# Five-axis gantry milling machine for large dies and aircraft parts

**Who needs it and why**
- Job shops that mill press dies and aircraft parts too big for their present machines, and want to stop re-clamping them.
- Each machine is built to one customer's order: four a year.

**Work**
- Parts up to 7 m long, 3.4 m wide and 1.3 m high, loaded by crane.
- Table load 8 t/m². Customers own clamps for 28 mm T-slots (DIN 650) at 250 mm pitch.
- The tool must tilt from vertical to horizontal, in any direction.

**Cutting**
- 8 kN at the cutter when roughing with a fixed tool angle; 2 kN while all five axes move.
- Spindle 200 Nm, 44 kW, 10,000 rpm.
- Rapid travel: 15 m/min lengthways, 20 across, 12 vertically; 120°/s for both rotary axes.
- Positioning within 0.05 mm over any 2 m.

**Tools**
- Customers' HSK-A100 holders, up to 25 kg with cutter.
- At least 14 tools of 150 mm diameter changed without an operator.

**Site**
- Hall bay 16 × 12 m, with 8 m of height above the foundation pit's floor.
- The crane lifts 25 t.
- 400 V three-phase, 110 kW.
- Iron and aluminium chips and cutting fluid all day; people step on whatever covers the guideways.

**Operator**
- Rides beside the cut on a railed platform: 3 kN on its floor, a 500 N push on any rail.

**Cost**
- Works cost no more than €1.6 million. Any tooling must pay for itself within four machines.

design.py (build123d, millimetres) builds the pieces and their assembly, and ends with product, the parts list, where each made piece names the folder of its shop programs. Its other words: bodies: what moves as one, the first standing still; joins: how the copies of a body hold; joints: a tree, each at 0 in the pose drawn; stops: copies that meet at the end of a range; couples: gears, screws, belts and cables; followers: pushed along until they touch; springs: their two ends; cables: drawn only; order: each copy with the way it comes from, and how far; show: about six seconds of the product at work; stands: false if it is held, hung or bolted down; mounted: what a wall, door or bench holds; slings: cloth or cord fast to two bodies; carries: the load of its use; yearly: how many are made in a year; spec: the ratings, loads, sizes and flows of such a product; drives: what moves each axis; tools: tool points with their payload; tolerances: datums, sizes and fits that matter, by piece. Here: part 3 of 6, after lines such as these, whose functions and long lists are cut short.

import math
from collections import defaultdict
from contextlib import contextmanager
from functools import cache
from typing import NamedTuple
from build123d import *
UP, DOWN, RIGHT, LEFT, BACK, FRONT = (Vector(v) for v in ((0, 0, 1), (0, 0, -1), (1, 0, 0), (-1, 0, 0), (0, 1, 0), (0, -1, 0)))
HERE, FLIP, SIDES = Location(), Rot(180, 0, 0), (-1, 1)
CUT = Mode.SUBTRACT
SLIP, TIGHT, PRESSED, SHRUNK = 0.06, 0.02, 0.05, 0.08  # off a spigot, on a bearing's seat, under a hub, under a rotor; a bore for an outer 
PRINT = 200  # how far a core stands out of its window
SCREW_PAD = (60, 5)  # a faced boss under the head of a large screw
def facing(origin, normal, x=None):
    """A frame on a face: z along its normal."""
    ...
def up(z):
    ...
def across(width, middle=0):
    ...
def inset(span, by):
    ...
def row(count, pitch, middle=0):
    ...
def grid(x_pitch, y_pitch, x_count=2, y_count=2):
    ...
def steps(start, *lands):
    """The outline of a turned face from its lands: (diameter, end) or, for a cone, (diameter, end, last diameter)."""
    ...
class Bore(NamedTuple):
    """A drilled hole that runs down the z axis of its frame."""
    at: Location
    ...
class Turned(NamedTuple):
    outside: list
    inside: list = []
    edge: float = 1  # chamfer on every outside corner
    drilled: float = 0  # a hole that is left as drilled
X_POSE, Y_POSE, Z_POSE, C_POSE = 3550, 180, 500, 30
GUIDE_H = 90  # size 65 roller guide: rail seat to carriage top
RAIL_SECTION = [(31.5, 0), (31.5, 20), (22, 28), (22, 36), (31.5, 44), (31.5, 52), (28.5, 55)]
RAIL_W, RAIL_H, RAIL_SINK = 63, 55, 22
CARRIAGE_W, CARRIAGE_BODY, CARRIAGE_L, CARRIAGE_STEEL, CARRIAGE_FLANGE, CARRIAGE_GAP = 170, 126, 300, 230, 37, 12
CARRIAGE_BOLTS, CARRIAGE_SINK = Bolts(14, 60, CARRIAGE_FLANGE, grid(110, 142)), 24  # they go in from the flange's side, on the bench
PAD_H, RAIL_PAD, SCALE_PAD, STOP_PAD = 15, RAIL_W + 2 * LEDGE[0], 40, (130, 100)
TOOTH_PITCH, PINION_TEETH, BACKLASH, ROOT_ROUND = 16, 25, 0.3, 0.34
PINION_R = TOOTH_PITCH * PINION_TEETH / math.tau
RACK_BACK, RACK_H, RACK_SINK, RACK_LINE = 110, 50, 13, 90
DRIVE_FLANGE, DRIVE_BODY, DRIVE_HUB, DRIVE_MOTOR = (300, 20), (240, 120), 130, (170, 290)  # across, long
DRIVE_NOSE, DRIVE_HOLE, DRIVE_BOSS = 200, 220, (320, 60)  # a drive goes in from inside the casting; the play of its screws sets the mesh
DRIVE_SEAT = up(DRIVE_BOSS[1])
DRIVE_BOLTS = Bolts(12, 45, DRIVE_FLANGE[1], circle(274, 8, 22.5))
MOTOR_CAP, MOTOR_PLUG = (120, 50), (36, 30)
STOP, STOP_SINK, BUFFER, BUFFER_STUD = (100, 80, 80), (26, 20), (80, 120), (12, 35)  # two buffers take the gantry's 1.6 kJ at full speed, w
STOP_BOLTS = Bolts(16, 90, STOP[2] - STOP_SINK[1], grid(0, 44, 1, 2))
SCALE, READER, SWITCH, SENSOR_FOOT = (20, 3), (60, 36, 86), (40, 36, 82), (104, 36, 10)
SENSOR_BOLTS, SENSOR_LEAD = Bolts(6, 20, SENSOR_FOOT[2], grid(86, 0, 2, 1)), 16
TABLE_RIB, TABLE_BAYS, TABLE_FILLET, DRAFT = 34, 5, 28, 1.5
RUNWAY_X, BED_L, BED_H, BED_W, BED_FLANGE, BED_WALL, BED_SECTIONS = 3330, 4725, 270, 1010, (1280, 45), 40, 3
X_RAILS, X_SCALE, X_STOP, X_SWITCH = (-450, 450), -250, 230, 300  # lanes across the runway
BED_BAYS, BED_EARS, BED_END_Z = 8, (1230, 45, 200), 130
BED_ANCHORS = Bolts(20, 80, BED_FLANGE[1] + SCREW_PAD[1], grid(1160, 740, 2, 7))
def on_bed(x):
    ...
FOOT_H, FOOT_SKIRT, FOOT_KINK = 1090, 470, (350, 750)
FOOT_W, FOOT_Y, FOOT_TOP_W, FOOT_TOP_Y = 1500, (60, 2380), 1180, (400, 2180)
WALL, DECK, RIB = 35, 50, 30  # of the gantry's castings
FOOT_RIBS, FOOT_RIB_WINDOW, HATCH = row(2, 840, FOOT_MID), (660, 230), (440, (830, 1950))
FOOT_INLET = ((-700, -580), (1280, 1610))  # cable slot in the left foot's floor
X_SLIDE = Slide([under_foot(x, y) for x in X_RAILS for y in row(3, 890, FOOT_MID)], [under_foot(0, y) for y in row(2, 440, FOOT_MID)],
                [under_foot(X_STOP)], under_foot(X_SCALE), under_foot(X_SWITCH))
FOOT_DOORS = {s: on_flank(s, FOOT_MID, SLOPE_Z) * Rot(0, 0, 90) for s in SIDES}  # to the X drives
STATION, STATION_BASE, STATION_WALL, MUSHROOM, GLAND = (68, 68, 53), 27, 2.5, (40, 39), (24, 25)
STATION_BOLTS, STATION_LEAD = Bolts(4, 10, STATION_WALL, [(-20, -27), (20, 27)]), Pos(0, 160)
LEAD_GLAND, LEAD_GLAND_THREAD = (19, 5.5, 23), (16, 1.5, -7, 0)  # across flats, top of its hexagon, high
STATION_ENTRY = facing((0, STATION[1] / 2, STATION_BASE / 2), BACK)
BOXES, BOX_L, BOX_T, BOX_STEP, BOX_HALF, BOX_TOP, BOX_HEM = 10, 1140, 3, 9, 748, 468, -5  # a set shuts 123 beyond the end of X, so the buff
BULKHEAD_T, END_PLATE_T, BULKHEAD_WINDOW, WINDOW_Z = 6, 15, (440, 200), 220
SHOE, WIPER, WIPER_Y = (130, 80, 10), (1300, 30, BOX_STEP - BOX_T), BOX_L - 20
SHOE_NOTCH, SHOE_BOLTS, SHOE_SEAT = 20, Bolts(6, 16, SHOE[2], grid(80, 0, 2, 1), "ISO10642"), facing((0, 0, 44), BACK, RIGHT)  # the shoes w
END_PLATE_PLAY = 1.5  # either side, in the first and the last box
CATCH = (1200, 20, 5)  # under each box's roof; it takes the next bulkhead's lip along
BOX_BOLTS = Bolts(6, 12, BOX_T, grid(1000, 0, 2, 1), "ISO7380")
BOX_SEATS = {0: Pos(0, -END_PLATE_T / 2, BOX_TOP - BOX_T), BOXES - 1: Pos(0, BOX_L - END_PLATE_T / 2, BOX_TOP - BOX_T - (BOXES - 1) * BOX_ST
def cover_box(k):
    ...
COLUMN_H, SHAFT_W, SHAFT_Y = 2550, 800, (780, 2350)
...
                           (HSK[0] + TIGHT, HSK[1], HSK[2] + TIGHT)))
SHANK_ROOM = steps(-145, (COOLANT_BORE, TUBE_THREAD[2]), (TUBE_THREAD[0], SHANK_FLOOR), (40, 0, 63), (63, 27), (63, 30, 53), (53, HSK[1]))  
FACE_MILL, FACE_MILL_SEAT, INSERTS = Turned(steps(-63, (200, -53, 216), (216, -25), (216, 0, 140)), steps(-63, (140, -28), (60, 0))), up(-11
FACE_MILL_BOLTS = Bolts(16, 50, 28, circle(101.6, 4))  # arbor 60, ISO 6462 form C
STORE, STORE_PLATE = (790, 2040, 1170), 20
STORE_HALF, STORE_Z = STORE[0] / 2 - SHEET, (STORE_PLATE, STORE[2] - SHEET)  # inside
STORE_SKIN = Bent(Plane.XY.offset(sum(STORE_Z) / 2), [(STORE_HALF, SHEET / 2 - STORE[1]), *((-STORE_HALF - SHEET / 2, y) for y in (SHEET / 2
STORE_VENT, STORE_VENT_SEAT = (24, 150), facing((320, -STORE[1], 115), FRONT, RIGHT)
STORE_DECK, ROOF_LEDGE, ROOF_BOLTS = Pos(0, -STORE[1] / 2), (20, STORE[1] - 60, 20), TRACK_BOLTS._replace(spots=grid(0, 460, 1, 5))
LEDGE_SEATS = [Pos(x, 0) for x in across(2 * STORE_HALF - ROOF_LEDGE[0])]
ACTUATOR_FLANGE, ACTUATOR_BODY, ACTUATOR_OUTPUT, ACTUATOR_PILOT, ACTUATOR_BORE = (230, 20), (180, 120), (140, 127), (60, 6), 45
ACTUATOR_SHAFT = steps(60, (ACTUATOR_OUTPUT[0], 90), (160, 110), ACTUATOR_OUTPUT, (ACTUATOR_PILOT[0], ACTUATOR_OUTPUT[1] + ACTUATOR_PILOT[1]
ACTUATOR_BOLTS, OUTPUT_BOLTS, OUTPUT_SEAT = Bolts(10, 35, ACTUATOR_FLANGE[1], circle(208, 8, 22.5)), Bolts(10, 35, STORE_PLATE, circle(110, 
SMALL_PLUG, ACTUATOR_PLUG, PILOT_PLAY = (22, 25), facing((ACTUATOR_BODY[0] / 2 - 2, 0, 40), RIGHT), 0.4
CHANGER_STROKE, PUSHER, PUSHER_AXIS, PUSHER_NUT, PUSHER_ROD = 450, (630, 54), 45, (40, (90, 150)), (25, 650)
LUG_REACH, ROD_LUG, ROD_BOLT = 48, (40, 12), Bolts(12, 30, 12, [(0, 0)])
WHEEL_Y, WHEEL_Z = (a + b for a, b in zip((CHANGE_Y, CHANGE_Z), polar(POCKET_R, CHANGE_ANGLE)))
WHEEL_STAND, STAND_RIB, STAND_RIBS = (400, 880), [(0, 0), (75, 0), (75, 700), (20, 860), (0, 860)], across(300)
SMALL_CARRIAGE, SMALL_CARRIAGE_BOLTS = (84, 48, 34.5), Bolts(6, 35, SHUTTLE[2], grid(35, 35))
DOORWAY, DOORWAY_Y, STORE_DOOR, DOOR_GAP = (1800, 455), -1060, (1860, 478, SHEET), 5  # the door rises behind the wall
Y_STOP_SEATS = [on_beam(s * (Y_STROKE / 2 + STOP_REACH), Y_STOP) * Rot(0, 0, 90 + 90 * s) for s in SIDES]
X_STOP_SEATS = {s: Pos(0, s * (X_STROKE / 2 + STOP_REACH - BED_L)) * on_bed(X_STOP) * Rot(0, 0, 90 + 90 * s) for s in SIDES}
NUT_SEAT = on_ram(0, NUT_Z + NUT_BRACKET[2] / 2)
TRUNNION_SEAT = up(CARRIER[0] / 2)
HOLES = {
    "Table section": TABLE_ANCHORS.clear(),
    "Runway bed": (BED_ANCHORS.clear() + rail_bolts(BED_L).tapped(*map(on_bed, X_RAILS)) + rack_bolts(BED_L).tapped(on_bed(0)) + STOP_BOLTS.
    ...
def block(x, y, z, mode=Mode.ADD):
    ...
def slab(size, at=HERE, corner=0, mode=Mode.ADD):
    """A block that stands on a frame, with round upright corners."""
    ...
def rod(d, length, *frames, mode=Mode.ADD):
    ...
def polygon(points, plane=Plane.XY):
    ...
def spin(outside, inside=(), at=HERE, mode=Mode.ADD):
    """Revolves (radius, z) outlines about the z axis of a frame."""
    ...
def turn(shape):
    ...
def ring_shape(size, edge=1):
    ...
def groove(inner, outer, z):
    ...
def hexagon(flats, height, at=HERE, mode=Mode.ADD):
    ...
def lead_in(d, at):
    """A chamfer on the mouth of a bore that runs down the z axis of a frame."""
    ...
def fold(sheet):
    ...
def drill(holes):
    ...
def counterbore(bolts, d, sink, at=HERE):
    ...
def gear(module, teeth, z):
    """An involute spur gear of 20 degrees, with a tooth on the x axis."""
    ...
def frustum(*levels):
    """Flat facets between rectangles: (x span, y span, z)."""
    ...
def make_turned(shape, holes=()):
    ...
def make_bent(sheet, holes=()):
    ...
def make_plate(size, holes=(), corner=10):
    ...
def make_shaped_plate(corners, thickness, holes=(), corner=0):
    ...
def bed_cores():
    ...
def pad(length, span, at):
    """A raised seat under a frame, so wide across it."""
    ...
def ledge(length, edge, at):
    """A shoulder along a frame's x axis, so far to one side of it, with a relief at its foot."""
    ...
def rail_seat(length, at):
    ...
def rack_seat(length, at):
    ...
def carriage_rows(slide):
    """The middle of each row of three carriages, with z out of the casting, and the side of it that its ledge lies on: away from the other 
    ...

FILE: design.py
def make_runway_bed(holes=HOLES["Runway bed"]):
    with BuildPart() as bed:
        slab((BED_FLANGE[0], BED_L, BED_FLANGE[1]))
        rod(*SCREW_PAD, *(Pos(x, y, BED_FLANGE[1]) for x, y in BED_ANCHORS.spots))
        slab((BED_W, BED_L, BED_H - PAD_H))
        for y in across(BED_L - BED_EARS[1]):
            slab(BED_EARS, Pos(0, y))
        for x in X_RAILS:
            rail_seat(BED_L, on_bed(x))
        rack_seat(BED_L, on_bed(0))
        pad(BED_L, across(SCALE_PAD), on_bed(X_SCALE))
        for at in X_STOP_SEATS.values():
            pad(STOP_PAD[0], across(STOP_PAD[1]), at)
        add(bed_cores(), mode=CUT)
        drill(holes)
    return bed.part


def rail_section(play=0, outline=RAIL_SECTION):
    half = [(y + play, z + play * (z > 0.9 * outline[-1][1])) for y, z in outline]
    return polygon(half + [(-y, z) for y, z in half[::-1]], Plane.YZ)


def make_rail(length, bolts):
    with BuildPart() as rail:
        extrude(rail_section(), length / 2, both=True)
        counterbore(bolts, 26, RAIL_SINK)
    return rail.part


def make_carriage():
    low = CARRIAGE_GAP - GUIDE_H
    with BuildPart() as carriage:
        slab((CARRIAGE_STEEL, CARRIAGE_W, -CARRIAGE_FLANGE))
        slab((CARRIAGE_STEEL, CARRIAGE_BODY, low))
        block(across(CARRIAGE_L), across(CARRIAGE_BODY - 4), (low, -4))  # end caps with their wipers
        extrude(up(-GUIDE_H) * rail_section(0.05), CARRIAGE_L, both=True, mode=CUT)
        counterbore(CARRIAGE_BOLTS, CARRIAGE_SINK, GUIDE_H, FLIP)
    return carriage.part


def make_rack(length, bolts):
    module, lean = TOOTH_PITCH / math.pi, math.tan(math.radians(20))
    half = (TOOTH_PITCH - BACKLASH) / 4
    tooth = [(side * (half + depth * lean), PINION_R + depth) for side, depth in ((-1, 1.25 * module), (-1, -module), (1, -module), (1, 1.25 * module))]
    teeth = [(x + u, v) for x in row(round(length / TOOTH_PITCH), TOOTH_PITCH) for u, v in tooth]
    with BuildPart() as rack:
        extrude(polygon([(-length / 2, RACK_BACK), (-length / 2, tooth[0][1]), *teeth, (length / 2, tooth[0][1]), (length / 2, RACK_BACK)]), RACK_H, UP)
        counterbore(bolts, 20, RACK_SINK)
    return rack.part


def servomotor(size, z):
    """A square motor with its encoder cap and plug, standing on z."""
    slab((size[0], size[0], size[1]), up(z), 25)
    rod(*MOTOR_CAP, up(z + size[1]))
    rod(*MOTOR_PLUG, up(z + size[1] + MOTOR_CAP[1]))


def make_feed_gearmotor():
    with BuildPart() as drive:
        spin(steps(-DRIVE_FLANGE[1], (DRIVE_NOSE, DRIVE_BOSS[1]), DRIVE_BODY))
        rod(*DRIVE_FLANGE, DRIVE_SEAT)
        servomotor(DRIVE_MOTOR, DRIVE_BODY[1])
        rod(DRIVE_HUB + 0.1, 80, up(-DRIVE_FLANGE[1]), mode=CUT)
        rod(DRIVE_HUB + 30.1, 20.1, up(9.95), mode=CUT)  # the output bearing
        drill(DRIVE_BOLTS.clear(DRIVE_SEAT))
    return drive.part


def make_feed_pinion():
    with BuildPart() as pinion:
        extrude(gear(TOOTH_PITCH / math.pi, PINION_TEETH, 2 - GUIDE_H), RACK_H)
        rod(DRIVE_HUB, 97, up(RACK_H + 2 - GUIDE_H))
        rod(DRIVE_HUB + 30, 20, up(10))
    return pinion.part


def make_stop_block(holes=HOLES["Stop block"]):
    with BuildPart() as stop:
        slab(STOP)
        counterbore(STOP_BOLTS, *STOP_SINK)
        drill(holes)
    return stop.part


def make_buffer():
    return make_turned(Turned(steps(-BUFFER_STUD[1], (BUFFER_STUD[0], 0), BUFFER)))


def make_sensor(size):
    with BuildPart() as sensor:
        slab(SENSOR_FOOT)
        slab(size)
        drill(SENSOR_BOLTS.clear())
    return sensor.part


def station_half(height, at):
    slab((*STATION[:2], height), at, 2 * STATION_WALL)
    slab((*(side - 2 * STATION_WALL for side in STATION[:2]), height), at * up(STATION_WALL), STATION_WALL, CUT)


def make_stop_station():
    with BuildPart() as base:
        station_half(STATION_BASE, HERE)
        rod(*GLAND, STATION_ENTRY)
        drill(STATION_BOLTS.clear())
    return base.part


def make_stop_station_lid():
    with BuildPart() as lid:
        station_half(STATION[2] - STATION_BASE, up(STATION[2]) * FLIP)
    return lid.part


def make_lead_gland():
    flats, collar, high = LEAD_GLAND
    with BuildPart() as gland:
        spin(steps(LEAD_GLAND_THREAD[2], (LEAD_GLAND_THREAD[0], 2 * collar), (flats - 1, high - collar), (flats - 1, high, flats - 7)))
        with BuildSketch(Plane.XY, Plane.XY.offset(1.5 * collar)):
            RegularPolygon(flats / 2, 6, major_radius=False)
        extrude(amount=collar)
        rod(LEAD[0], 2 * high, up(LEAD_GLAND_THREAD[2]), mode=CUT)
    return gland.part


def make_stop_button():
    return make_turned(Turned(steps(STATION[2], (28, STATION[2] + 20), (MUSHROOM[0], STATION[2] + MUSHROOM[1])), edge=3))


# ---- Runway covers
def make_cover_box(k):
    return make_bent(cover_box(k), BOX_BOLTS.clear(BOX_SEATS[k]) if k in BOX_SEATS else ())


def bulkhead(k, thickness, less=BOX_T, windows=True):
    """A plate with the outline of box k, less so much."""
    half, top = (v - k * BOX_STEP - less for v in (BOX_HALF, BOX_TOP))
    with BuildSketch(Plane.XZ) as outline:
        with Locations((0, (top + BOX_HEM) / 2)):
            Rectangle(2 * (half - END_PLATE_PLAY * bool(less)), top - BOX_HEM)
        fillet(outline.vertices().group_by(Axis.Y)[-1], 2 * cover_box(k).radius)
        if windows:
            with Locations(*((x, WINDOW_Z) for x in across(BULKHEAD_WINDOW[0] + 160))):
                RectangleRounded(*BULKHEAD_WINDOW, 40, mode=CUT)
    extrude(outline.sketch, thickness, BACK)

def make_bulkhead(k, holes=HOLES["Cover bulkhead"]):
    with BuildPart() as plate:
        bulkhead(k, BULKHEAD_T, less=0)
        slab((CATCH[0], BULKHEAD_T, CATCH[2]), Pos(0, BULKHEAD_T / 2, BOX_TOP - k * BOX_STEP))  # its lip
        drill(holes)
    return plate.part


def make_cover_flange(holes=HOLES["Cover flange"]):
    with BuildPart() as plate:
        bulkhead(0, END_PLATE_T)
        drill(holes)
    return plate.part


def make_runway_end_plate(holes=HOLES["Runway end plate"]):
    with BuildPart() as plate:
        bulkhead(BOXES - 1, END_PLATE_T, windows=False)
        block(across(BED_W), (0, END_PLATE_T), (BED_FLANGE[1] - BED_H - GUIDE_H, BOX_HEM))
        drill(holes)
    return plate.part


def make_glide_shoe(holes=HOLES["Glide shoe"]):
    """Its notch rides on the rail's top, at z = 0."""
    with BuildPart() as shoe:
        block(across(SHOE[0]), (0, SHOE[2]), (-SHOE_NOTCH, SHOE[1] - SHOE_NOTCH))
        block(across(RAIL_W + 1), (0, SHOE[2]), (-SHOE_NOTCH, 0), CUT)
        drill(holes)
    return shoe.part


# ---- Feet and columns
def foot_body(wall, deck):
    """The foot's facets, drawn in by a wall."""
    side = [(FOOT_Y[0], 0), (FOOT_Y[1], 0), (FOOT_Y[1], FOOT_SKIRT), (FOOT_TOP_Y[1], FOOT_H), (FOOT_TOP_Y[0], FOOT_H), FOOT_KINK, (FOOT_Y[0], FOOT_SKIRT)]
    half = [(FOOT_W / 2, 0), (FOOT_W / 2, FOOT_SKIRT), (FOOT_TOP_W / 2, FOOT_H)]
    for plane, points, mode in ((Plane.YZ, side, Mode.ADD), (Plane.XZ, half + [(-x, z) for x, z in half[::-1]], Mode.INTERSECT)):
        with BuildSketch(plane) as view:
            Polygon(*points, align=None)
            if wall:
                offset(amount=-wall, kind=Kind.INTERSECTION)
        extrude(view.sketch, FOOT_Y[1] + PRINT, both=True, mode=mode)
    block(across(2 * FOOT_W), (0, 2 * FOOT_Y[1]), (deck, FOOT_H - deck), Mode.INTERSECT)


def well(size, z, length):
    """An upright opening: its width and its span along y."""
    slab((size[0], size[1][1] - size[1][0], length), Pos(0, sum(size[1]) / 2, z), 40)


def drive_seats(slide):
    """In a core: room for each drive's boss, and the print through it."""
    rod(*DRIVE_BOSS, *slide.drives, mode=CUT)
    rod(DRIVE_HOLE, DRIVE_BOSS[1] + PRINT, *(f * up(-PRINT) for f in slide.drives))


@cache
def foot_core(side):
    with BuildPart() as core:
        foot_body(WALL, DECK)
        for y in FOOT_RIBS:
            with BuildSketch(Plane.XZ.offset(-y)):
                Rectangle(2 * FOOT_W, 2 * FOOT_H)
                with Locations((0, FOOT_RIB_WINDOW[1] + FOOT_H)):
                    RectangleRounded(FOOT_RIB_WINDOW[0], 2 * FOOT_H, 120, mode=CUT)
            extrude(amount=RIB / 2, both=True, mode=CUT)
        well(HATCH, FOOT_H - DECK, DECK + PRINT)
        drive_seats(X_SLIDE)
        slab((*SERVICE_HOLE, 2 * PRINT), FOOT_DOORS[side] * up(-2 * WALL), 30)
        if side < 0:
            block(*FOOT_INLET, (-PRINT, DECK))
    return core.part


def make_foot(side, holes):
    with BuildPart() as foot:
        foot_body(0, 0)
        for edge, at in carriage_rows(X_SLIDE):
            ledge(FOOT_Y[1] - FOOT_Y[0], edge, at)
        add(foot_core(side), mode=CUT)
        drill(holes)
    return foot.part


def column_body(side, wall, deck):
    """Shaft, flare, front and side gussets and the pilaster, drawn in by a wall."""
    base = (inset(across(FOOT_TOP_W), wall), inset(FOOT_TOP_Y, wall), 0)
    shaft = (inset(across(SHAFT_W), wall), inset(SHAFT_Y, wall))
    frustum(base, (*shaft, FLARE_H), (*shaft, COLUMN_H))
    frustum((base[0], (base[1][0], shaft[1][0] + 100), 0), (across(16), (shaft[1][0] - 4, shaft[1][0] + 100), FRONT_APEX - 4 * wall))
    frustum(base, (inset(shaft[0], -4), across(16, SIDE_APEX[0]), SIDE_APEX[1] - 2 * wall))
    block([side * x for x in inset(PILASTER_X, wall)], inset(PILASTER_Y, wall), (PILASTER_Z + wall, COLUMN_H))
    block(across(2 * FOOT_W), (0, 2 * FOOT_Y[1]), (deck, COLUMN_H - deck), Mode.INTERSECT)


@cache
def column_core(side):
    with BuildPart() as core:
        column_body(side, WALL, DECK)
        well(HATCH, -PRINT, DECK + PRINT)
        well(COLUMN_WELL, COLUMN_H - DECK, DECK + PRINT)
        slab((*MANHOLE, 2 * PRINT), MANHOLE_SEAT * up(-2 * WALL), 100)
    return core.part


def make_column(side, holes):
    with BuildPart() as column:
        column_body(side, 0, 0)
        block([side * x for x in CAPITAL_X], CAPITAL_Y, (COLUMN_H - DECK, COLUMN_H))
        add(column_core(side), mode=CUT)
        for at, bolts in ((HERE, COLUMN_BOLTS), (capital_seat(side), BEAM_BOLTS)):
            rod(*SCREW_PAD, *(at * Pos(x, y, DECK) for x, y in bolts.spots))
        drill(holes)
    return column.part


def make_work_lamp():
    with BuildPart() as lamp:
        slab(LAMP)
        chamfer(lamp.edges().group_by(Axis.Z)[-1].sort_by(Axis.X)[-1], 70)
        slab((LAMP[0] + 80, LAMP[1], LAMP_BOLTS.grip))
        slab((300, LAMP[1] - 40, -8), Pos(-35, 0, LAMP[2]), 10, CUT)  # its glass
        drill(LAMP_BOLTS.clear())
    return lamp.part


def make_accumulator():
    with BuildPart() as bottle:
        rod(*BOTTLE, facing((-BOTTLE[1] / 2, 0, BOTTLE_STAND), RIGHT))
        fillet(bottle.edges().filter_by(GeomType.CIRCLE), 40)
        rod(90, 30, facing((-BOTTLE[1] / 2, 0, BOTTLE_STAND), LEFT))  # oil port
        for x in {x for x, _ in BOTTLE_BOLTS.spots}:
            slab((60, BOTTLE[0] + 90, BOTTLE_BOLTS.grip), Pos(x, 0))
            slab((40, 180, BOTTLE_STAND), Pos(x, 0))
        drill(BOTTLE_BOLTS.clear())
    return bottle.part


# ---- Beam
@cache
def beam_core():
    with BuildPart() as core:
        with BuildSketch(Plane.XZ.offset(-BEAM_Y[0] - BEAM_FRONT_WALL)):
            with Locations(*((x, (DECK + BEAM_H - WALL) / 2) for x in row(BEAM_CELLS, BEAM_CELL))):
                RectangleRounded(BEAM_CELL - RIB, BEAM_H - WALL - DECK, 15)
        extrude(amount=BEAM_Y[0] + BEAM_FRONT_WALL + WALL - BEAM_Y[1])
        rod(BEAM_TUNNEL, BEAM_L - BEAM_CELL, facing(((BEAM_CELL - BEAM_L) / 2, TUNNEL_Y, BEAM_H / 2), RIGHT))
        rod(BEAM_WINDOW, 2 * PRINT, *(f * up(-PRINT) for f in BEAM_WINDOWS))
        rod(RISER_D, DECK + PRINT, *(Pos(s * RISER_X, WELL_Y, -PRINT) for s in SIDES))
        for at in CABINETS.values():
            slab((CABINET_INLET, CABINET_INLET, WALL + PRINT), at * up(-WALL), 20)
        slab((*FEED_SLOT, WALL + PRINT), Pos(0, FEED_Y, BEAM_H - WALL), 20)
    return core.part


def make_beam(holes=HOLES["Beam"]):
    with BuildPart() as beam:
        block(across(BEAM_L), BEAM_Y, (0, BEAM_H))
        for z in Y_RAILS:
            rail_seat(Y_RAIL_L, on_beam(0, z))
        rack_seat(Y_RACK_L, on_beam(0, Y_PINIONS))
        pad(Y_RACK_L, across(SCALE_PAD), on_beam(0, Y_SCALE))
        for at in Y_STOP_SEATS:
            pad(STOP_PAD[0], across(STOP_PAD[1]), at)
        add(beam_core(), mode=CUT)
        drill(holes)
    return beam.part


def make_bellows(side):
    """From the saddle's cheek, at x = 0, to the beam's end."""
    length, height = BELLOWS_END - SADDLE_W / 2 - side * Y_POSE, BELLOWS_Z[1] - BELLOWS_Z[0]
    zigzag = [(CLOTH + (length - 60) * k / FOLDS, inset(BELLOWS_Y, CLOTH)[k % 2]) for k in range(FOLDS + 1)] + [(length, BELLOWS_Y[1] - CLOTH)]
    with BuildPart() as bellows:
        extrude(polygon([(side * x, y + CLOTH) for x, y in zigzag] + [(side * x, y - CLOTH) for x, y in zigzag[::-1]]), height, UP)
        block((0, side * CLOTH), BELLOWS_Y, (0, height))
        for x in (side * zigzag[k][0] for k in FRAME_FOLDS):
            extrude(Pos(x, 0, height) * polygon(HANGER, Plane.YZ), HANGER_W / 2, both=True)
            block(across(HANGER_W, x), *GLIDER)
    return bellows.part


def make_middle_fascia():
    with BuildPart() as fascia:
        fold(FASCIA)
        slab((*FEED_SLOT, SHEET), Pos(0, FEED_Y - Y_CHAIN_Y), 20, CUT)
        drill(FASCIA_BOLTS.clear() + CHAIN_END_BOLTS.clear(*Y_FIXED_ENDS))
    return fascia.part


def make_chain(chain, middle, feeds=()):
    """An energy chain along its middle line: two side bands with their pins, and the crossbars."""
    links, inner = round(middle.length / chain.pitch), chain.width - 2 * (chain.side + PIN_HEAD)
    frames = [facing(middle @ (k / links / 2), UP, middle % (k / links / 2)) for k in range(1, 2 * links)]
    barred = [f for f in frames[::2] if all((f.position - Vector(p)).length > chain.bare or f.position.Y * p[1] < 0 for p in feeds)]

    def pairs(places, apart, *size):
        return [f * Pos(0, y) * Face.make_rect(*size) for f in places for y in across(apart)]

    with BuildPart() as piece:
        with BuildSketch(*(Plane.XY.offset(z) for z in across(inner + chain.side))):
            trace(middle, chain.height)
            add(pairs(frames[1::2], chain.height, chain.height / 20, chain.height / 2), mode=CUT)  # the gaps between the links
        extrude(amount=chain.side / 2, both=True)
        rod(chain.height / 4, PIN_HEAD, *(f * side * up(inner / 2 + chain.side) for f in frames[1::2] for side in (HERE, FLIP)))
        with BuildSketch():
            add(pairs(barred, chain.height - 2 * BAR_INSET - BAR, chain.pitch / 2, BAR))
        extrude(amount=inner / 2, both=True)
    return piece.part


def make_chain_oval(chain, half, driver):
    middle = SlotCenterToCenter(2 * half, 2 * chain.radius).wire()
    return make_chain(chain, middle, [(s * driver, s * chain.radius) for s in SIDES])


def make_chain_loop():
    with BuildLine() as middle:
        for s in SIDES:
            Line((-LOOP_LEG, s * LOOP.radius), (0, s * LOOP.radius))
        CenterArc((0, 0), LOOP.radius, -90, 180)
    return make_chain(LOOP, middle.wire())


CHAIN_END_HOLES = [*CHAIN_END_BOLTS.clear(), Bore(up(SHEET), HEAD_HOLE, SHEET)]
LOOP_END_THREADS = [Bore(Pos(x, y, LOOP_END_T), LOOP_END_BOLTS.d, LOOP_END_T) for x, y in LOOP_END_BOLTS.spots]


def make_chain_end(chain, thickness=SHEET, holes=CHAIN_END_HOLES):
    return make_plate((chain.pitch, chain.width - 2 * (chain.side + PIN_HEAD) - 0.5, thickness), holes)


def make_cradle_nose():
    half, (back, tip) = CRADLE_HALF, CRADLE_NOSE
    with BuildPart() as nose:
        extrude(polygon([(-back, -half), (0, -half), (tip, -tip), (tip, tip), (0, half), (-back, half)]), SHEET, UP)
        rod(AXLE[0] + 0.1, SHEET, mode=CUT)
    return nose.part


def make_cradle_axle():
    with BuildPart() as axle:
        Cylinder(AXLE[0] / 2, AXLE[1])
        drill(HOLES["Cradle axle"])
    return axle.part


def make_cradle_disc(size, holes=()):
    with BuildPart() as wheel:
        rod(*size)
        rod(WHEEL_HOLE, size[1], mode=CUT)
        drill(holes)
    return wheel.part


def make_axle_bracket():
    return make_shaped_plate(AXLE_BRACKET, SHEET, BRACKET_BOLTS.clear(), 20)


def make_tow_arm(holes=HOLES["Tow arm"]):
    with BuildPart() as arm:
        block(TOW_ARM[0], across(TOW_ARM[1]), (0, TOW_ARM[2]))
        drill([*TOW_BOLTS.clear(), *holes])
    return arm.part


def make_connector_box():
    with BuildPart() as box:
        slab(CONNECTOR_BOX, corner=10)
        slab((CONNECTOR_BOX[0] - 50, CONNECTOR_BOX[1] + 100, CONNECTOR_BOLTS.grip))
        drill(CONNECTOR_BOLTS.clear())
        for y in row(3, 180):  # sockets for the cables from the control cabinet
            slab((140, 60, 40), facing((-CONNECTOR_BOX[0] / 2, y, CONNECTOR_BOX[2] / 2), LEFT, UP), 8)
    return box.part


CABINET_SEATS = [(CABINET_HUB, HUB_FIXING), (CABINET_BOARD, BOARD_BOLTS), (CABINET_TERMINALS, TERMINAL_BOLTS)]
CABINET_THREADS = DOOR_BOLTS.tapped(CABINET_DOOR) + [hole for at, bolts in CABINET_SEATS for hole in bolts.tapped(at)]


def make_cabinet():
    with BuildPart() as cabinet:
        slab(CABINET)
        block(across(CABINET[0] - 2 * CABINET_WALL), (CABINET_WALL - CABINET[1] / 2, CABINET[1]), (CABINET_WALL, CABINET[2] - CABINET_WALL), CUT)
        slab((CABINET_INLET, CABINET_INLET, CABINET_WALL), corner=20, mode=CUT)
        for x, y in DOOR_BOLTS.spots:
            slab((30, 30, -30), CABINET_DOOR * Pos(x, y))
        rod(*BOSS, *(at * Pos(x, y) * FLIP for at, bolts in CABINET_SEATS for x, y in bolts.spots))
        drill(CABINET_BOLTS.clear() + CABINET_THREADS)
    return cabinet.part


def make_terminal_rail():
    with BuildPart() as rail:
        slab((TERMINALS[0] + 70, 35, TERMINAL_BOLTS.grip))  # top hat rail, EN 60715 - 35
        for x in TERMINAL_WAYS:
            slab((32, *TERMINALS[1:]), Pos(x, 0))
        drill(TERMINAL_BOLTS.clear())
    return rail.part


def make_encoder_hub():
    with BuildPart() as hub:
        slab((HUB[0] + 44, HUB[1], HUB_FIXING.grip), corner=6)
        slab(HUB, corner=6)
        rod(*HUB_PORT, *(Pos(x, 0, HUB[2]) for x in HUB_PORTS))
        drill(HUB_FIXING.clear())
    return hub.part


def make_sensor_board():
    return make_plate(BOARD, BOARD_BOLTS.clear(), 0)


# ---- Saddle and Z drive
def saddle_body(wall, seat, deck):
    block(inset(across(SADDLE_W), wall), (SADDLE_Y[0] + wall, SADDLE_Y[1] - seat), (deck, SADDLE_H - deck))
    block(inset(across(WAY_W), -wall), (SADDLE_Y[0], WAY_Y + seat), (0, SADDLE_H), CUT)
    block(inset(across(CHANNEL_W), -wall / 2), (SADDLE_Y[0], CHANNEL_Y + wall), (0, SADDLE_H), CUT)


@cache
def saddle_core():
    with BuildPart() as core:
        saddle_body(SADDLE_WALL, DECK, SADDLE_DECK)
        for z in SADDLE_RIBS:
            block(across(SADDLE_W), SADDLE_Y, across(RIB, z), CUT)
        for s in SIDES:
            slab((*CHEEK_WELL, SADDLE_H + 2 * PRINT), Pos(s * CHEEK_X, CHEEK_WELL_Y, -PRINT), 30)
        for at in CHEEK_HATCHES:
            slab((*SERVICE_HOLE, -PRINT - SADDLE_RIBS[0] - RIB), at * up(PRINT), 30)
        drive_seats(Y_SLIDE)
        for z in Y_RAILS:
            slab((*CHANNEL_WINDOW, SADDLE_Y[1] - SADDLE_Y[0]), behind_saddle(0, z) * up(PRINT), 20)
        with BuildSketch(Plane.XZ.offset(-SADDLE_Y[0] - SADDLE_WALL)):
            with Locations(*((s * PEEP_AT[0], PEEP_AT[1]) for s in SIDES)):
                SlotOverall(*PEEP, rotation=90)
        extrude(amount=SADDLE_WALL + PRINT)
    return core.part


def make_saddle(holes=HOLES["Saddle"]):
    with BuildPart() as saddle:
        saddle_body(0, 0, 0)
        fillet([e for e in saddle.edges().filter_by(Axis.Z).group_by(Axis.Y)[0] if abs(e.center().X) > WAY_W / 2 + 1], RAM_EDGE)
        for edge, at in carriage_rows(Y_SLIDE):
            ledge(SADDLE_W, edge, at)
        for edge, at in carriage_rows(Z_SLIDE):
            ledge(SADDLE_H, edge, in_way(at.position.X, SADDLE_H / 2) * FLIP)
        add(saddle_core(), mode=CUT)
        drill(holes)
    return saddle.part


def make_screw_bridge(holes=HOLES["Screw bridge"]):
    with BuildPart() as bridge:
        slab(BRIDGE, corner=20)
        rod(BRIDGE_BORE, BRIDGE[2], mode=CUT)
        drill(holes)
    return bridge.part


def make_nut_bracket(holes=HOLES["Nut bracket"]):
    with BuildPart() as bracket:
        with BuildSketch():
            Circle(NUT_BOSS / 2)
            with Locations((0, -NUT_REACH)):
                Rectangle(NUT_BOSS, NUT_REACH, align=(Align.CENTER, Align.MIN))
                Rectangle(*NUT_BRACKET[:2], align=(Align.CENTER, Align.MIN))
            Circle(NUT_BORE / 2, mode=CUT)
        extrude(amount=NUT_BRACKET[2])
        drill(holes)
    return bracket.part


def make_lift_gearmotor():
    with BuildPart() as drive:
        rod(Z_MOTOR_BODY[0] - SLIP, 8, FLIP)
        rod(*Z_MOTOR_FLANGE)
        rod(*Z_MOTOR_BODY)
        servomotor(Z_MOTOR, Z_MOTOR_BODY[1])
        rod(Z_SHAFT[0] + 0.1, 88, up(-8), mode=CUT)
        drill(Z_MOTOR_BOLTS.clear())
    return drive.part


def make_lift_motor_shaft():
    return make_turned(Turned(steps(-Z_SHAFT[1], (Z_SHAFT[0], 79))))


def make_bearing_ring(size, outer, rows=1, track=None, holes=(), sunk=None):
    """One ring of a rolling bearing. Each row of balls or rollers is a ridge on the inner ring."""
    bore, outside, width = size
    track = track or (bore + outside) / 4
    ball = min(width / rows, (outside - bore) / 2) / 4
    play = 0.02 * outer
    race = [(track + 12 * play, 0)]
    for z in row(rows, width / rows, width / 2):
        race += [(track + 12 * play, z - ball + 11 * play), (track + ball + play, z), (track + 12 * play, z + ball - 11 * play)]
    race += [(track + 12 * play, width)]
    with BuildPart() as ring:
        turn(Turned(steps(0, (outside, width)), race, 0.6) if outer else Turned(race, steps(0, (bore, width)), 0.6))
        drill(holes)
        if sunk:
            counterbore(sunk, 20, width - sunk.grip)
    return ring.part


def make_lock_nut(size):
    with BuildPart() as nut:
        turn(ring_shape(size))
        with PolarLocations(size[1] / 2, 4):
            Box(6, 8, 3 * size[2], mode=CUT)
    return nut.part


def make_cylinder_stool(holes=HOLES["Cylinder stool"]):
    span = POST_X - CYLINDER_X
    with BuildPart() as stool:
        with BuildSketch():
            SlotCenterToCenter(span, STOOL_BOSS[0])
            Rectangle(*STOOL_TAIL, align=(Align.CENTER, Align.MIN))
        extrude(amount=STOOL_BASE)
        rod(*SCREW_PAD, *(Pos(x, y, STOOL_BASE) for x, y in STOOL_BOLTS.spots))
        rod(*STOOL_BOSS, *(Pos(x, 0) for x in across(span)))
        slab((span, RIB, STOOL_BOSS[1] - 20))
        extrude(polygon([(0, 0), (STOOL_TAIL[1], 0), (STOOL_TAIL[1], STOOL_BASE), (0, STOOL_BOSS[1] - 20)], Plane.YZ), RIB / 2, both=True)
        rod(STOOL_BORE, STOOL_BOSS[1], *(Pos(x, 0) for x in across(span)), mode=CUT)
        drill(holes)
    return stool.part


def make_chain_box_floor():
    with BuildPart() as floor:
        block(across(CHAIN_BOX_W), inset(CHAIN_BOX_Y, SHEET / 2), (0, SHEET))
        slab((2 * (POST_X - LOOP_X - LOOP.radius) + LOOP.height + 8, LOOP_GAP + SHEET, SHEET), Pos(0, LOOP_Y - CYLINDER_Y), 4, CUT)
    return floor.part


def make_chain_box_side():
    """It follows the inside of the hood, and falls again toward the rear."""
    front, rear = CHAIN_BOX_Y
    with BuildPart() as side:
        with BuildSketch(Plane.YZ) as outline:
            Polygon((front, SHEET / 2), (rear, SHEET / 2), (rear, CHAIN_BOX_EAVE), *CHAIN_BOX_HOOD.line[:0:-1], align=None)
            offset(amount=-SHEET / 2, kind=Kind.INTERSECTION)
            fillet([v for v in outline.vertices() if v.Y > 2 * SHEET], CHAIN_BOX_HOOD.radius + 1)
        extrude(amount=SHEET / 2, both=True)
    return side.part


# ---- Ram
def breast(wall):
    """The raised panel on the ram's front, drawn in by a wall."""
    half = [(BREAST_W / 2, BREAST_Z[0]), (BREAST_W / 2, BROW_Z[0]), (BROW_W / 2, BROW_Z[1]), (BROW_W / 2, RAM_H)]
    with BuildPart() as panel:
        with BuildSketch(Plane.XZ.offset(RAM_D / 2 - wall)) as outline:
            Polygon(*half, *((-x, z) for x, z in half[::-1]), align=None)
            fillet(outline.vertices().group_by(Axis.Y)[-1], BROW_R)
            if wall:
                offset(amount=-wall, kind=Kind.INTERSECTION)
        extrude(amount=BREAST)
        split(bisect_by=Plane((0, wall - RAM_D / 2, BREAST_Z[0] + wall), z_dir=(0, BREAST_Z[1] - BREAST_Z[0], BREAST)))
    return panel.part


@cache
def ram_core():
    with BuildPart() as core:
        block(inset(across(RAM_W), WALL), (WALL - RAM_D / 2, RAM_D / 2 - PAD_H - RAM_BACK_WALL), (DECK, RAM_H - WALL))
        fillet(core.edges().filter_by(Axis.Z), 12)
        add(breast(WALL))
        for z in RAM_RIBS:
            block(across(RAM_W), across(2 * RAM_D), across(RIB, z), CUT)
        rod(RAM_TUNNEL, RAM_H + PRINT)
        rod(RAM_MOUTH, DECK + PRINT, up(-PRINT))
        slab((*SERVICE_HOLE, RAM_BACK_WALL + PRINT), RAM_HATCH * up(-RAM_BACK_WALL), 30)
        for s in SIDES:  # the pockets that guide the loops, and their windows into the ram
            leg = s * (LOOP_X - LOOP.radius)
            block(across(LOOP_POCKET[0], leg), across(LOOP_POCKET[1], LOOP_Y - RAM_Y), inset(SHOULDER_Z, -PRINT))
            block((0, leg), across(LOOP.width - 20, LOOP_Y - RAM_Y), SHOULDER_WINDOW)
    return core.part


def make_ram(holes=HOLES["Ram"]):
    lug_y = CYLINDER_Y - RAM_Y
    with BuildPart() as ram:
        block(across(RAM_W), (-RAM_D / 2, RAM_D / 2 - PAD_H), (0, RAM_H))
        fillet(ram.edges().filter_by(Axis.Z).group_by(Axis.Y)[0], RAM_EDGE)
        add(breast(0))
        slab((2 * SHOULDER_X, LOOP.width + 2 * SHOULDER_WALL, SHOULDER_Z[1] - SHOULDER_Z[0]), Pos(0, LOOP_Y - RAM_Y, SHOULDER_Z[0]), RAM_EDGE)
        slab((2 * LUG_X, LUG_W, LUG_Z[1] - LUG_Z[0]), Pos(0, lug_y, LUG_Z[0]))
        gusset = [(-LUG_X, LUG_Z[1]), (LUG_X, LUG_Z[1]), (RAM_W / 2, LUG_Z[1] + LUG_GUSSET), (-RAM_W / 2, LUG_Z[1] + LUG_GUSSET)]
        extrude(polygon(gusset, Plane.XZ.offset(-lug_y - LUG_W / 2)), RIB, FRONT)
        for x in Z_RAILS:
            rail_seat(Z_RAIL_L, on_ram(x))
        pad(Z_RAIL_L, across(SCALE_PAD), on_ram(Z_SCALE))
        pad(NUT_BRACKET[2], across(NUT_BRACKET[0]), NUT_SEAT)
        add(ram_core(), mode=CUT)
        lead_in(RAM_MOUTH, FLIP)
        drill(holes)
    return ram.part


# ---- C axis
def make_neck(holes=HOLES["Neck"]):
    with BuildPart() as neck:
        spin(steps(NECK_GAP, (NECK_D, NECK_H)), steps(NECK_GAP, (NECK_D - 2 * NECK_WALL, NECK_H - NECK_DECK, NECK_D - 2 * NECK_DECK), (C_STATOR[1] + 20, NECK_H)))
        turn(Turned(C_TUBE, C_BORES, LEAD_IN))
        groove(NECK_D - 12, NECK_D + 2, NECK_GROOVE)
        drill(holes)
    return neck.part


def make_neck_lid(holes=HOLES["Neck lid"]):
    with BuildPart() as lid:
        turn(C_LID)
        rod(*C_LID_POCKET, *(Pos(x, y, C_LID_T) * FLIP for x, y in C_STATOR_BOLTS.spots), mode=CUT)
        drill(holes)
    return lid.part


def make_lip_seal(size):
    bore, outside, width = size
    lip, case = bore / 2, outside / 2
    with BuildPart() as seal:
        revolve(polygon([(lip + 3, 0), (case, 0), (case, width), (case - 4, width), (case - 4, 4), (lip + 7, 4), (lip + 4, width - 2), (lip, width - 4), (lip, width - 6)], Plane.XZ), Axis.Z)
    return seal.part


# ---- Fork and A axis
def arm_section(x, half, bottom, top, wall=0):
    with BuildSketch(Plane.YZ.offset(x)) as section:
        with BuildLine():
            FilletPolyline((half - wall, 0), (half - wall, top - wall), (wall - half, top - wall), (wall - half, 0), radius=FORK_CORNER - wall)
            Spline(*((u * (half - wall), v * (-bottom - wall)) for u, v in (polar(1, a) for a in row(9, 22.5, 270))), tangents=[(0, -1), (0, 1)])
        make_face()
    return section.sketch


def fork_body(wall):
    loft([arm_section(*r, wall) for r in [(-x, *rest) for x, *rest in FORK_ROWS[:0:-1]] + FORK_ROWS])


@cache
def fork_core():
    with BuildPart() as core:
        fork_body(FORK_WALL)
        block(across(2 * (ARM_FACE - RIB)), across(NECK_D), (-NECK_D, FORK_TOP - FORK_DECK), Mode.INTERSECT)
        extrude(arm_section(0, *FORK_ROWS[-1][1:], FORK_RIM), ARM_FACE + PRINT, both=True)
        spin(COLLAR_ROOM)
        block(across(2 * ARM_WALL), across(NECK_D), (-NECK_D, FORK_ROOF + FORK_WALL), CUT)
        with BuildSketch(Plane(ARMS[-1]).offset(ARM_WALL)):  # the tilt motor's seat
            with Locations((TILT_SEAT.position.X, 0)):
                Circle(HORSESHOE[1] / 2)
                Circle(HORSESHOE[0] / 2, mode=CUT)
            Circle(WHEEL_ROOM / 2, mode=CUT)
        extrude(amount=TILT_SEAT.position.Z - ARM_WALL, mode=CUT)
        spin(steps(ARM_WALL, (CLAMP_RING[1], CLAMP_U)), steps(ARM_WALL, (CLAMP_RING[0], CLAMP_U)), ARMS[1], CUT)
        rod(*BOSS, *(FORK_BOARD * Pos(x, y) * FLIP for x, y in BOARD_BOLTS.spots), mode=CUT)
        rod(RAM_TUNNEL, 2 * FORK_WALL, up(FORK_ROOF))
        rod(FORK_BORE, FORK_DECK + PRINT, up(FORK_TOP - FORK_DECK))
    return core.part

def make_fork(holes=HOLES["Fork"]):
    with BuildPart() as fork:
        fork_body(0)
        spin(COLLAR)
        spin(steps(FORK_TOP, (C_SEAL[0], FORK_TOP + 27), (C_SEAL[0], FORK_TOP + 30, C_SEAL[0] - 3)), steps(FORK_TOP, (C_RECESS, FORK_TOP + 29), (C_RECESS, FORK_TOP + 30, C_RECESS + 2)))
        groove(*HEAD_RELIEF[:2], (FORK_TOP - HEAD_RELIEF[2], FORK_TOP))
        with BuildSketch(Plane.XZ):
            with Locations((0, FORK_ROOF - NECK_D / 2)):
                RectangleRounded(FORK_GAP, NECK_D, 10)
        extrude(amount=NECK_D, both=True, mode=CUT)
        slab(HEAD_PAD, HEAD_PAD_SEAT * FLIP, 12)
        rod(*GREASE_BOSS, GREASE_SEAT * FLIP)
        rod(*PLUG_BOSS, *(f * FLIP for f in PLUG_SEATS))
        add(fork_core(), mode=CUT)
        for arm in ARMS.values():
            spin(A_BORES, at=arm, mode=CUT)
            lead_in(A_BEARING[1], arm * up(ARM_WALL))
            lead_in(A_SEAL[1], arm * up(FORK_GAP / 2) * FLIP)
        lead_in(HORSESHOE[0], ARMS[-1] * TILT_SEAT)
        drill(holes)
    return fork.part


def cover_notches(width, u):
    with BuildSketch(Plane(ARMS[1]).offset(u)) as notches:
        with Locations(*(Pos(x, y) * Rot(0, 0, a) for x, y, a in COVER_NOTCHES)):
            SlotCenterPoint((COVER_NOTCH, 0), (0, 0), width)
    extrude(notches.sketch, 100, taper=-2 * DRAFT, mode=CUT)


@cache
def fork_cover_pattern():
    with BuildPart() as pattern:
        loft([arm_section(*r) for r in COVER_ROWS])
        cover_notches(COVER_NOTCH, ARM_FACE + COVER_BOLTS.grip)
    return pattern.part


def make_fork_cover(holes=HOLES["Fork cover"]):
    with BuildPart() as room:
        loft([arm_section(*r) for r in COVER_ROOM])
        cover_notches(COVER_NOTCH + 2 * COVER_WALL, ARM_FACE)
    with BuildPart() as cover:
        add(fork_cover_pattern())
        add(room.part, mode=CUT)
        drill(holes)
    return cover.part


def make_fitting_ring(thickness=FITTING_RING[2]):
    with BuildPart() as ring:
        rod(FITTING_RING[1], thickness)
        rod(FITTING_RING[0], thickness, mode=CUT)
        drill(HOLES["Fitting ring"])
    return ring.part


def make_wheel(blank, pocket, turned, holes):
    """The tilt wheel or its sprung half. Each spring lies half in a pocket of either, and bears on opposite ends of the two."""
    with BuildPart() as wheel:
        turn(blank)
        extrude(gear(MODULE, TILT_WHEEL, 0), WHEEL_T, mode=Mode.INTERSECT)
        with BuildSketch(*(Plane(Rot(0, 0, angle + turned) * up(SPRUNG_T) * pocket * Pos(SPRING_R, -POCKET_SHIFT)) for angle in SPRING_ANGLES)):
            Rectangle(*SPRING_POCKET[:2])
            with Locations(*grid(0, SPRING_POCKET[1] - 2 * POCKET_CORNER, 1, 2)):
                SlotCenterToCenter(SPRING_POCKET[0], 2 * POCKET_CORNER)
        extrude(amount=SPRING_POCKET[2], mode=CUT)
        drill(holes)
    return wheel.part


def make_screw_plug():
    with BuildPart() as plug:
        spin(steps(PLUG_THREAD[2], (PLUG_THREAD[0], 0), PLUG_HEAD))
        hexagon(PLUG_KEY, -8, up(PLUG_HEAD[1]), CUT)
    return plug.part


def make_release_button():
    return make_turned(Turned(steps(BUTTON_THREAD[2], (BUTTON_THREAD[0], 0), BUTTON_HEAD), edge=0.5))


def make_grease_nipple():
    d, _, tip, _ = GREASE_THREAD
    with BuildPart() as nipple:
        rod(d, -tip, up(tip))
        chamfer(nipple.edges().group_by(Axis.Z)[0], 0.6)
        hexagon(*GREASE_HEX, Rot(0, 0, 30))
        spin(GREASE_HEAD)
        rod(2.5, GREASE_HEX[1] - tip, up(tip), mode=CUT)
    return nipple.part


KEY_SEAT = facing((KEY_FLOOR, 0, KEY_Z), RIGHT, UP)


def make_key():
    with BuildPart() as key:
        with BuildSketch():
            SlotOverall(*KEY[:2])
        extrude(amount=KEY[2])
    return key.part


def make_pinion_shaft():
    with BuildPart() as shaft:
        turn(PINION_SHAFT)
        groove(PINION_RELIEF[0], PINION_THREAD[0] + 1, PINION_RELIEF[1])
        with BuildSketch(Plane.XY.offset(PINION_FACE[0])):
            Circle(MODULE * TILT_PINION)
            add(gear(MODULE, TILT_PINION, 0), mode=CUT)
        extrude(amount=PINION_FACE[1] - PINION_FACE[0], mode=CUT)
        with BuildSketch(Plane(KEY_SEAT)):
            SlotOverall(*KEY[:2])
        extrude(amount=KEY[2], mode=CUT)
    return shaft.part


def make_rotor_bell():
    with BuildPart() as bell:
        turn(ROTOR_BELL)
        block((0, KEYWAY_TOP), across(KEY[1]), (ROTOR_BELL.inside[1][1], ROTOR_BELL.inside[-1][1]), CUT)
    return bell.part


# ---- Spindle
@cache
def carrier_core():
    with BuildPart() as core:
        slab((*CARRIER_ROOM, CARRIER_ROOM_Z[1] - CARRIER_ROOM_Z[0]), up(CARRIER_ROOM_Z[0]), 12)
        rod(CARRIER_TUBE, CARRIER_Z[1] - CARRIER_Z[0], up(CARRIER_Z[0]), mode=CUT)
        rod(*PORT_BOSS, *ARMS.values(), mode=CUT)
        for s in SIDES:
            slab((*CARRIER_WELL, PRINT), Pos(s * CARRIER_WELL_X, 0, CARRIER_ROOM_Z[1]), 12)
            rod(TRUNNION_LANDS[0][0] + SLIP, PRINT, ARMS[s] * up(CARRIER_ROOM[0] / 2))
    return core.part


def make_spindle_carrier(holes=HOLES["Spindle carrier"]):
    height = CARRIER_Z[1] - CARRIER_Z[0]
    mouth, (low, high) = CARRIER_BORE + 2 * LEAD_IN, inset(CARRIER_Z, RING_LEAD_IN)
    with BuildPart() as carrier:
        slab((*CARRIER, height), up(CARRIER_Z[0]), CARRIER_EDGE)
        spin(steps(CARRIER_Z[0], (mouth, low, CARRIER_BORE), (CARRIER_BORE, high), (CARRIER_BORE, CARRIER_Z[1], mouth)), mode=CUT)
        spin(PORT_RELIEF, mode=CUT)
        add(carrier_core(), mode=CUT)
        for arm in ARMS.values():
            lead_in(TRUNNION_LANDS[0][0] + SLIP, arm * TRUNNION_SEAT)
        drill(holes)
    return carrier.part


def hood_body(wall):
    with BuildPart() as body:
        frustum((across(HOOD_BASE[0] - 2 * wall), across(HOOD_BASE[1] - 2 * wall), 0), (across(HOOD_TOP[0] - 2 * wall), across(HOOD_TOP[1] - 2 * wall), HOOD_H - wall))
        fillet([e for e in body.edges() if e.center().Z > 1], CARRIER_EDGE - wall)
    return body.part


def hood_pattern():
    with BuildPart() as pattern:
        with BuildSketch():
            RectangleRounded(*HOOD_FLANGE[:2], CARRIER_EDGE)
        extrude(amount=HOOD_FLANGE[2], taper=DRAFT)
        add(hood_body(0))
    return pattern.part


def make_spindle_hood(holes=HOLES["Spindle hood"]):
    with BuildPart() as hood:
        add(hood_pattern())
        add(hood_body(HOOD_WALL), mode=CUT)
        slab((*HOOD_WINDOW, -2 * HOOD_WALL), HOOD_LID_SEAT, 20, CUT)
        drill(holes)
    return hood.part


def cowl_section(z, width, thickness, corner):
    with BuildSketch(Plane.XY.offset(z)) as section:
        RectangleRounded(width, thickness, corner)
    return section.sketch


def cowl_pattern():
    with BuildPart() as pattern:
        with BuildSketch():
            RectangleRounded(*CARRIER, CARRIER_EDGE)
        extrude(amount=COWL_BOLTS.grip, taper=DRAFT)
        loft([cowl_section(*r, COWL_CORNER) for r in COWL_ROWS])
    return pattern.part


def make_nose_cowl(holes=HOLES["Nose cowl"]):
    with BuildPart() as cowl:
        add(cowl_pattern())
        loft([cowl_section(*r, COWL_CORNER - HOOD_WALL) for r in COWL_ROOM], mode=CUT)
        rod(COWL_MOUTH, COWL_ROWS[-1][0], mode=CUT)
        drill(holes)
    return cowl.part


JACKET_GROOVES = ([(O_RING_GROOVE[0], across(O_RING_GROOVE[1], z)) for z in O_RINGS] + [(WATER_RIBS, (WATER_GROOVES[0], WATER_GROOVES[-1]))]
                  + [(WATER_GROOVE[0], across(WATER_GROOVE[1], z)) for z in WATER_GROOVES])


def make_spindle_jacket():
    with BuildPart() as jacket:
        turn(JACKET)
        for d, z in JACKET_GROOVES:
            groove(d, CARRIER_BORE + 2, z)
        drill(HOLES["Spindle jacket"])
    return jacket.part


def socket_section(sides):
    """The floor of the tool socket, with the drive keys on these sides left standing."""
    with BuildSketch(mode=Mode.PRIVATE) as section:
        Circle(SOCKET_RELIEF / 2)
        with Locations(*((s * SOCKET_RELIEF / 2, 0) for s in sides)):
            Rectangle(SOCKET_RELIEF / 3, DRIVE_KEY, mode=CUT)
    return section.sketch


SOCKET_CUTS = [(SIDES, CHIP_ROOM[1][0]), ((1,), DRIVE_KEY_TOPS[-1])]


def make_spindle_shaft():
    with BuildPart() as shaft:
        turn(SPINDLE_SHAFT)
        groove(SPINDLE_RELIEF[0], SPINDLE_THREAD[0] + 1, SPINDLE_RELIEF[1])
        for d, z in (CHIP_ROOM, GRIPPER_GROOVE):
            groove(CONE_GUIDE, d, z)
        for sides, end in SOCKET_CUTS:
            extrude(up(DRIVE_KEY_TOPS[1]) * socket_section(sides), end - DRIVE_KEY_TOPS[1], UP, mode=CUT)
    return shaft.part


def make_gripper_segment():
    with BuildPart() as segment:
        revolve(polygon(SEGMENT, Plane.XZ), Axis.Z)
        for s in SIDES:
            split(bisect_by=Plane((0, 0, 0), z_dir=polar(1, s * (90 - 180 / SEGMENTS))).offset(SEGMENT_GAP / 2))
    return segment.part


def make_clamping_cone():
    with BuildPart() as cone:
        turn(CLAMPING_CONE)
        hexagon(CONE_KEY, CONE_KEY, up(CONE_SOCKET[1]), CUT)
        rod(*CONE_SEAL[1:], up(CONE_SEAL_Z), mode=CUT)
    return cone.part


def make_roller_ring(outer):
    bore, outside, width = REAR_BEARING
    rollers = steps(0, (ROLLER_RIBS, ROLLER[0]), (ROLLER_TRACK - SLIP, ROLLER[1]), (ROLLER_RIBS, width))
    return make_turned(ring_shape((ROLLER_TRACK, outside, width), 0.6) if outer else Turned(rollers, steps(0, (bore, width)), 0.6))


def make_nose_cap():
    with BuildPart() as cap:
        turn(NOSE_CAP)
        groove(FRONT_BEARING[0], *AIR_GROOVE)
        drill(HOLES["Nose cap"])
    return cap.part


def make_air_elbow():
    with BuildPart() as elbow:
        spin(steps(AIR_THREAD[2], (AIR_THREAD[0], 0), (ELBOW_HEX[0] - 1, ELBOW_H)))
        hexagon(*ELBOW_HEX)
        spin(steps(-ELBOW_D / 2, (ELBOW_D, ELBOW_REACH)), at=facing((0, 0, ELBOW_H), RIGHT))
        spin(steps(-3, (6, ELBOW_REACH)), at=facing((0, 0, ELBOW_H), RIGHT), mode=CUT)
        spin(steps(AIR_THREAD[2], (3, ELBOW_H)), mode=CUT)
    return elbow.part


def make_water_swivel():
    with BuildPart() as swivel:
        hexagon(*NIPPLE_HEX)
        spin(SWIVEL.outside)
        spin(SWIVEL.inside, mode=CUT)
    return swivel.part


def make_nipple():
    with BuildPart() as nipple:
        spin(NIPPLE.outside, NIPPLE.inside)
    return nipple.part


def make_o_ring():
    with BuildPart() as ring:
        Torus((O_RING_GROOVE[0] + CARRIER_BORE) / 4, O_RING[1] / 2)
    return ring.part


def make_disc_springs():
    bore, outside, length = DISC_SPRINGS
    levels = row(DISC_PACKS + 1, length / DISC_PACKS, length / 2)
    with BuildPart() as stack:
        spin([(outside / 2 - 4 * (k % 2), z) for k, z in enumerate(levels)], steps(0, (bore, length)))
    return stack.part


ARBOR_THREADS = FACE_MILL_BOLTS.tapped(FACE_MILL_SEAT * FLIP)


def make_tool_holder():
    with BuildPart() as holder:
        turn(TOOL_HOLDER)
        spin(SHANK_ROOM, mode=CUT)
        for s, floor in HSK_SLOT_FLOORS.items():
            block((0, s * HSK[0]), across(HSK_SLOT), (floor, HSK[1]), CUT)
            block((s * HSK_NOTCH, s * HSK_FLANGE[0]), across(HSK_SLOT), (HSK_FLANGE[1], 0), CUT)
        drill(ARBOR_THREADS)
    return holder.part


def make_face_mill():
    with BuildPart() as mill:
        turn(FACE_MILL)
        with Locations((0, 0, FACE_MILL.outside[0][1])):
            with PolarLocations(FACE_MILL.outside[1][0], INSERTS):  # a chip pocket before each insert
                Box(40, 20, 56, mode=CUT)
        drill(FACE_MILL_BOLTS.clear(FLIP))
    return mill.part


# ---- Tool changer
def make_store_floor(holes=HOLES["Store floor"]):
    with BuildPart() as floor:
        slab((*STORE[:2], STORE_PLATE), STORE_DECK, STORE_SKIN.radius / 2)
        drill(holes)
    return floor.part


def make_store_back(holes=HOLES["Store back"]):
    with BuildPart() as back:
        block(across(2 * STORE_HALF), (-STORE_PLATE, 0), STORE_Z)
        drill(holes)
    return back.part


def make_store_skin():
    with BuildPart() as skin:
        fold(STORE_SKIN)
        slab((*STORE_VENT, -SHEET), STORE_VENT_SEAT, 10, CUT)
    return skin.part


def make_store_wall():
    with BuildPart() as wall:
        block((STORE_HALF, STORE[0] / 2), (-STORE[1], 0), STORE_Z)
        slab((DOORWAY[0], 2 * DOORWAY[1], SHEET), facing((STORE_HALF, DOORWAY_Y, STORE_PLATE), RIGHT, BACK), 10, CUT)
    return wall.part


def make_store_roof():
    return make_plate((*STORE[:2], SHEET), ROOF_BOLTS.clear(*LEDGE_SEATS), STORE_SKIN.radius / 2)


def make_wheel_stand(holes=HOLES["Wheel stand"]):
    """From the wheel's axis, with x up."""
    foot = STORE_PLATE - WHEEL_Z
    with BuildPart() as stand:
        block((foot, foot + WHEEL_STAND[1]), across(WHEEL_STAND[0]), (-STORE_PLATE, 0))
        drill(holes)
    return stand.part


OUTPUT_THREADS, ROD_THREADS = OUTPUT_BOLTS.tapped(OUTPUT_SEAT), ROD_BOLT.tapped(up(PUSHER_ROD[1]))
SMALL_CARRIAGE_THREADS = [Bore(Pos(spot), SMALL_CARRIAGE_BOLTS.d, 9) for spot in SMALL_CARRIAGE_BOLTS.spots]


def make_rotary_actuator():
    with BuildPart() as case:
        spin(steps(0, ACTUATOR_FLANGE, ACTUATOR_BODY), steps(0, (ACTUATOR_BORE, ACTUATOR_BODY[1])))
        for z in across(SLIP):
            spin([(r + SLIP, level) for r, level in ACTUATOR_SHAFT], at=up(z), mode=CUT)
        rod(*SMALL_PLUG, ACTUATOR_PLUG)
        drill(ACTUATOR_BOLTS.clear())
    return case.part


def make_actuator_output():
    return make_turned(Turned(ACTUATOR_SHAFT, steps(ACTUATOR_SHAFT[0][1], (ACTUATOR_BORE, ACTUATOR_SHAFT[-1][1]))), OUTPUT_THREADS)
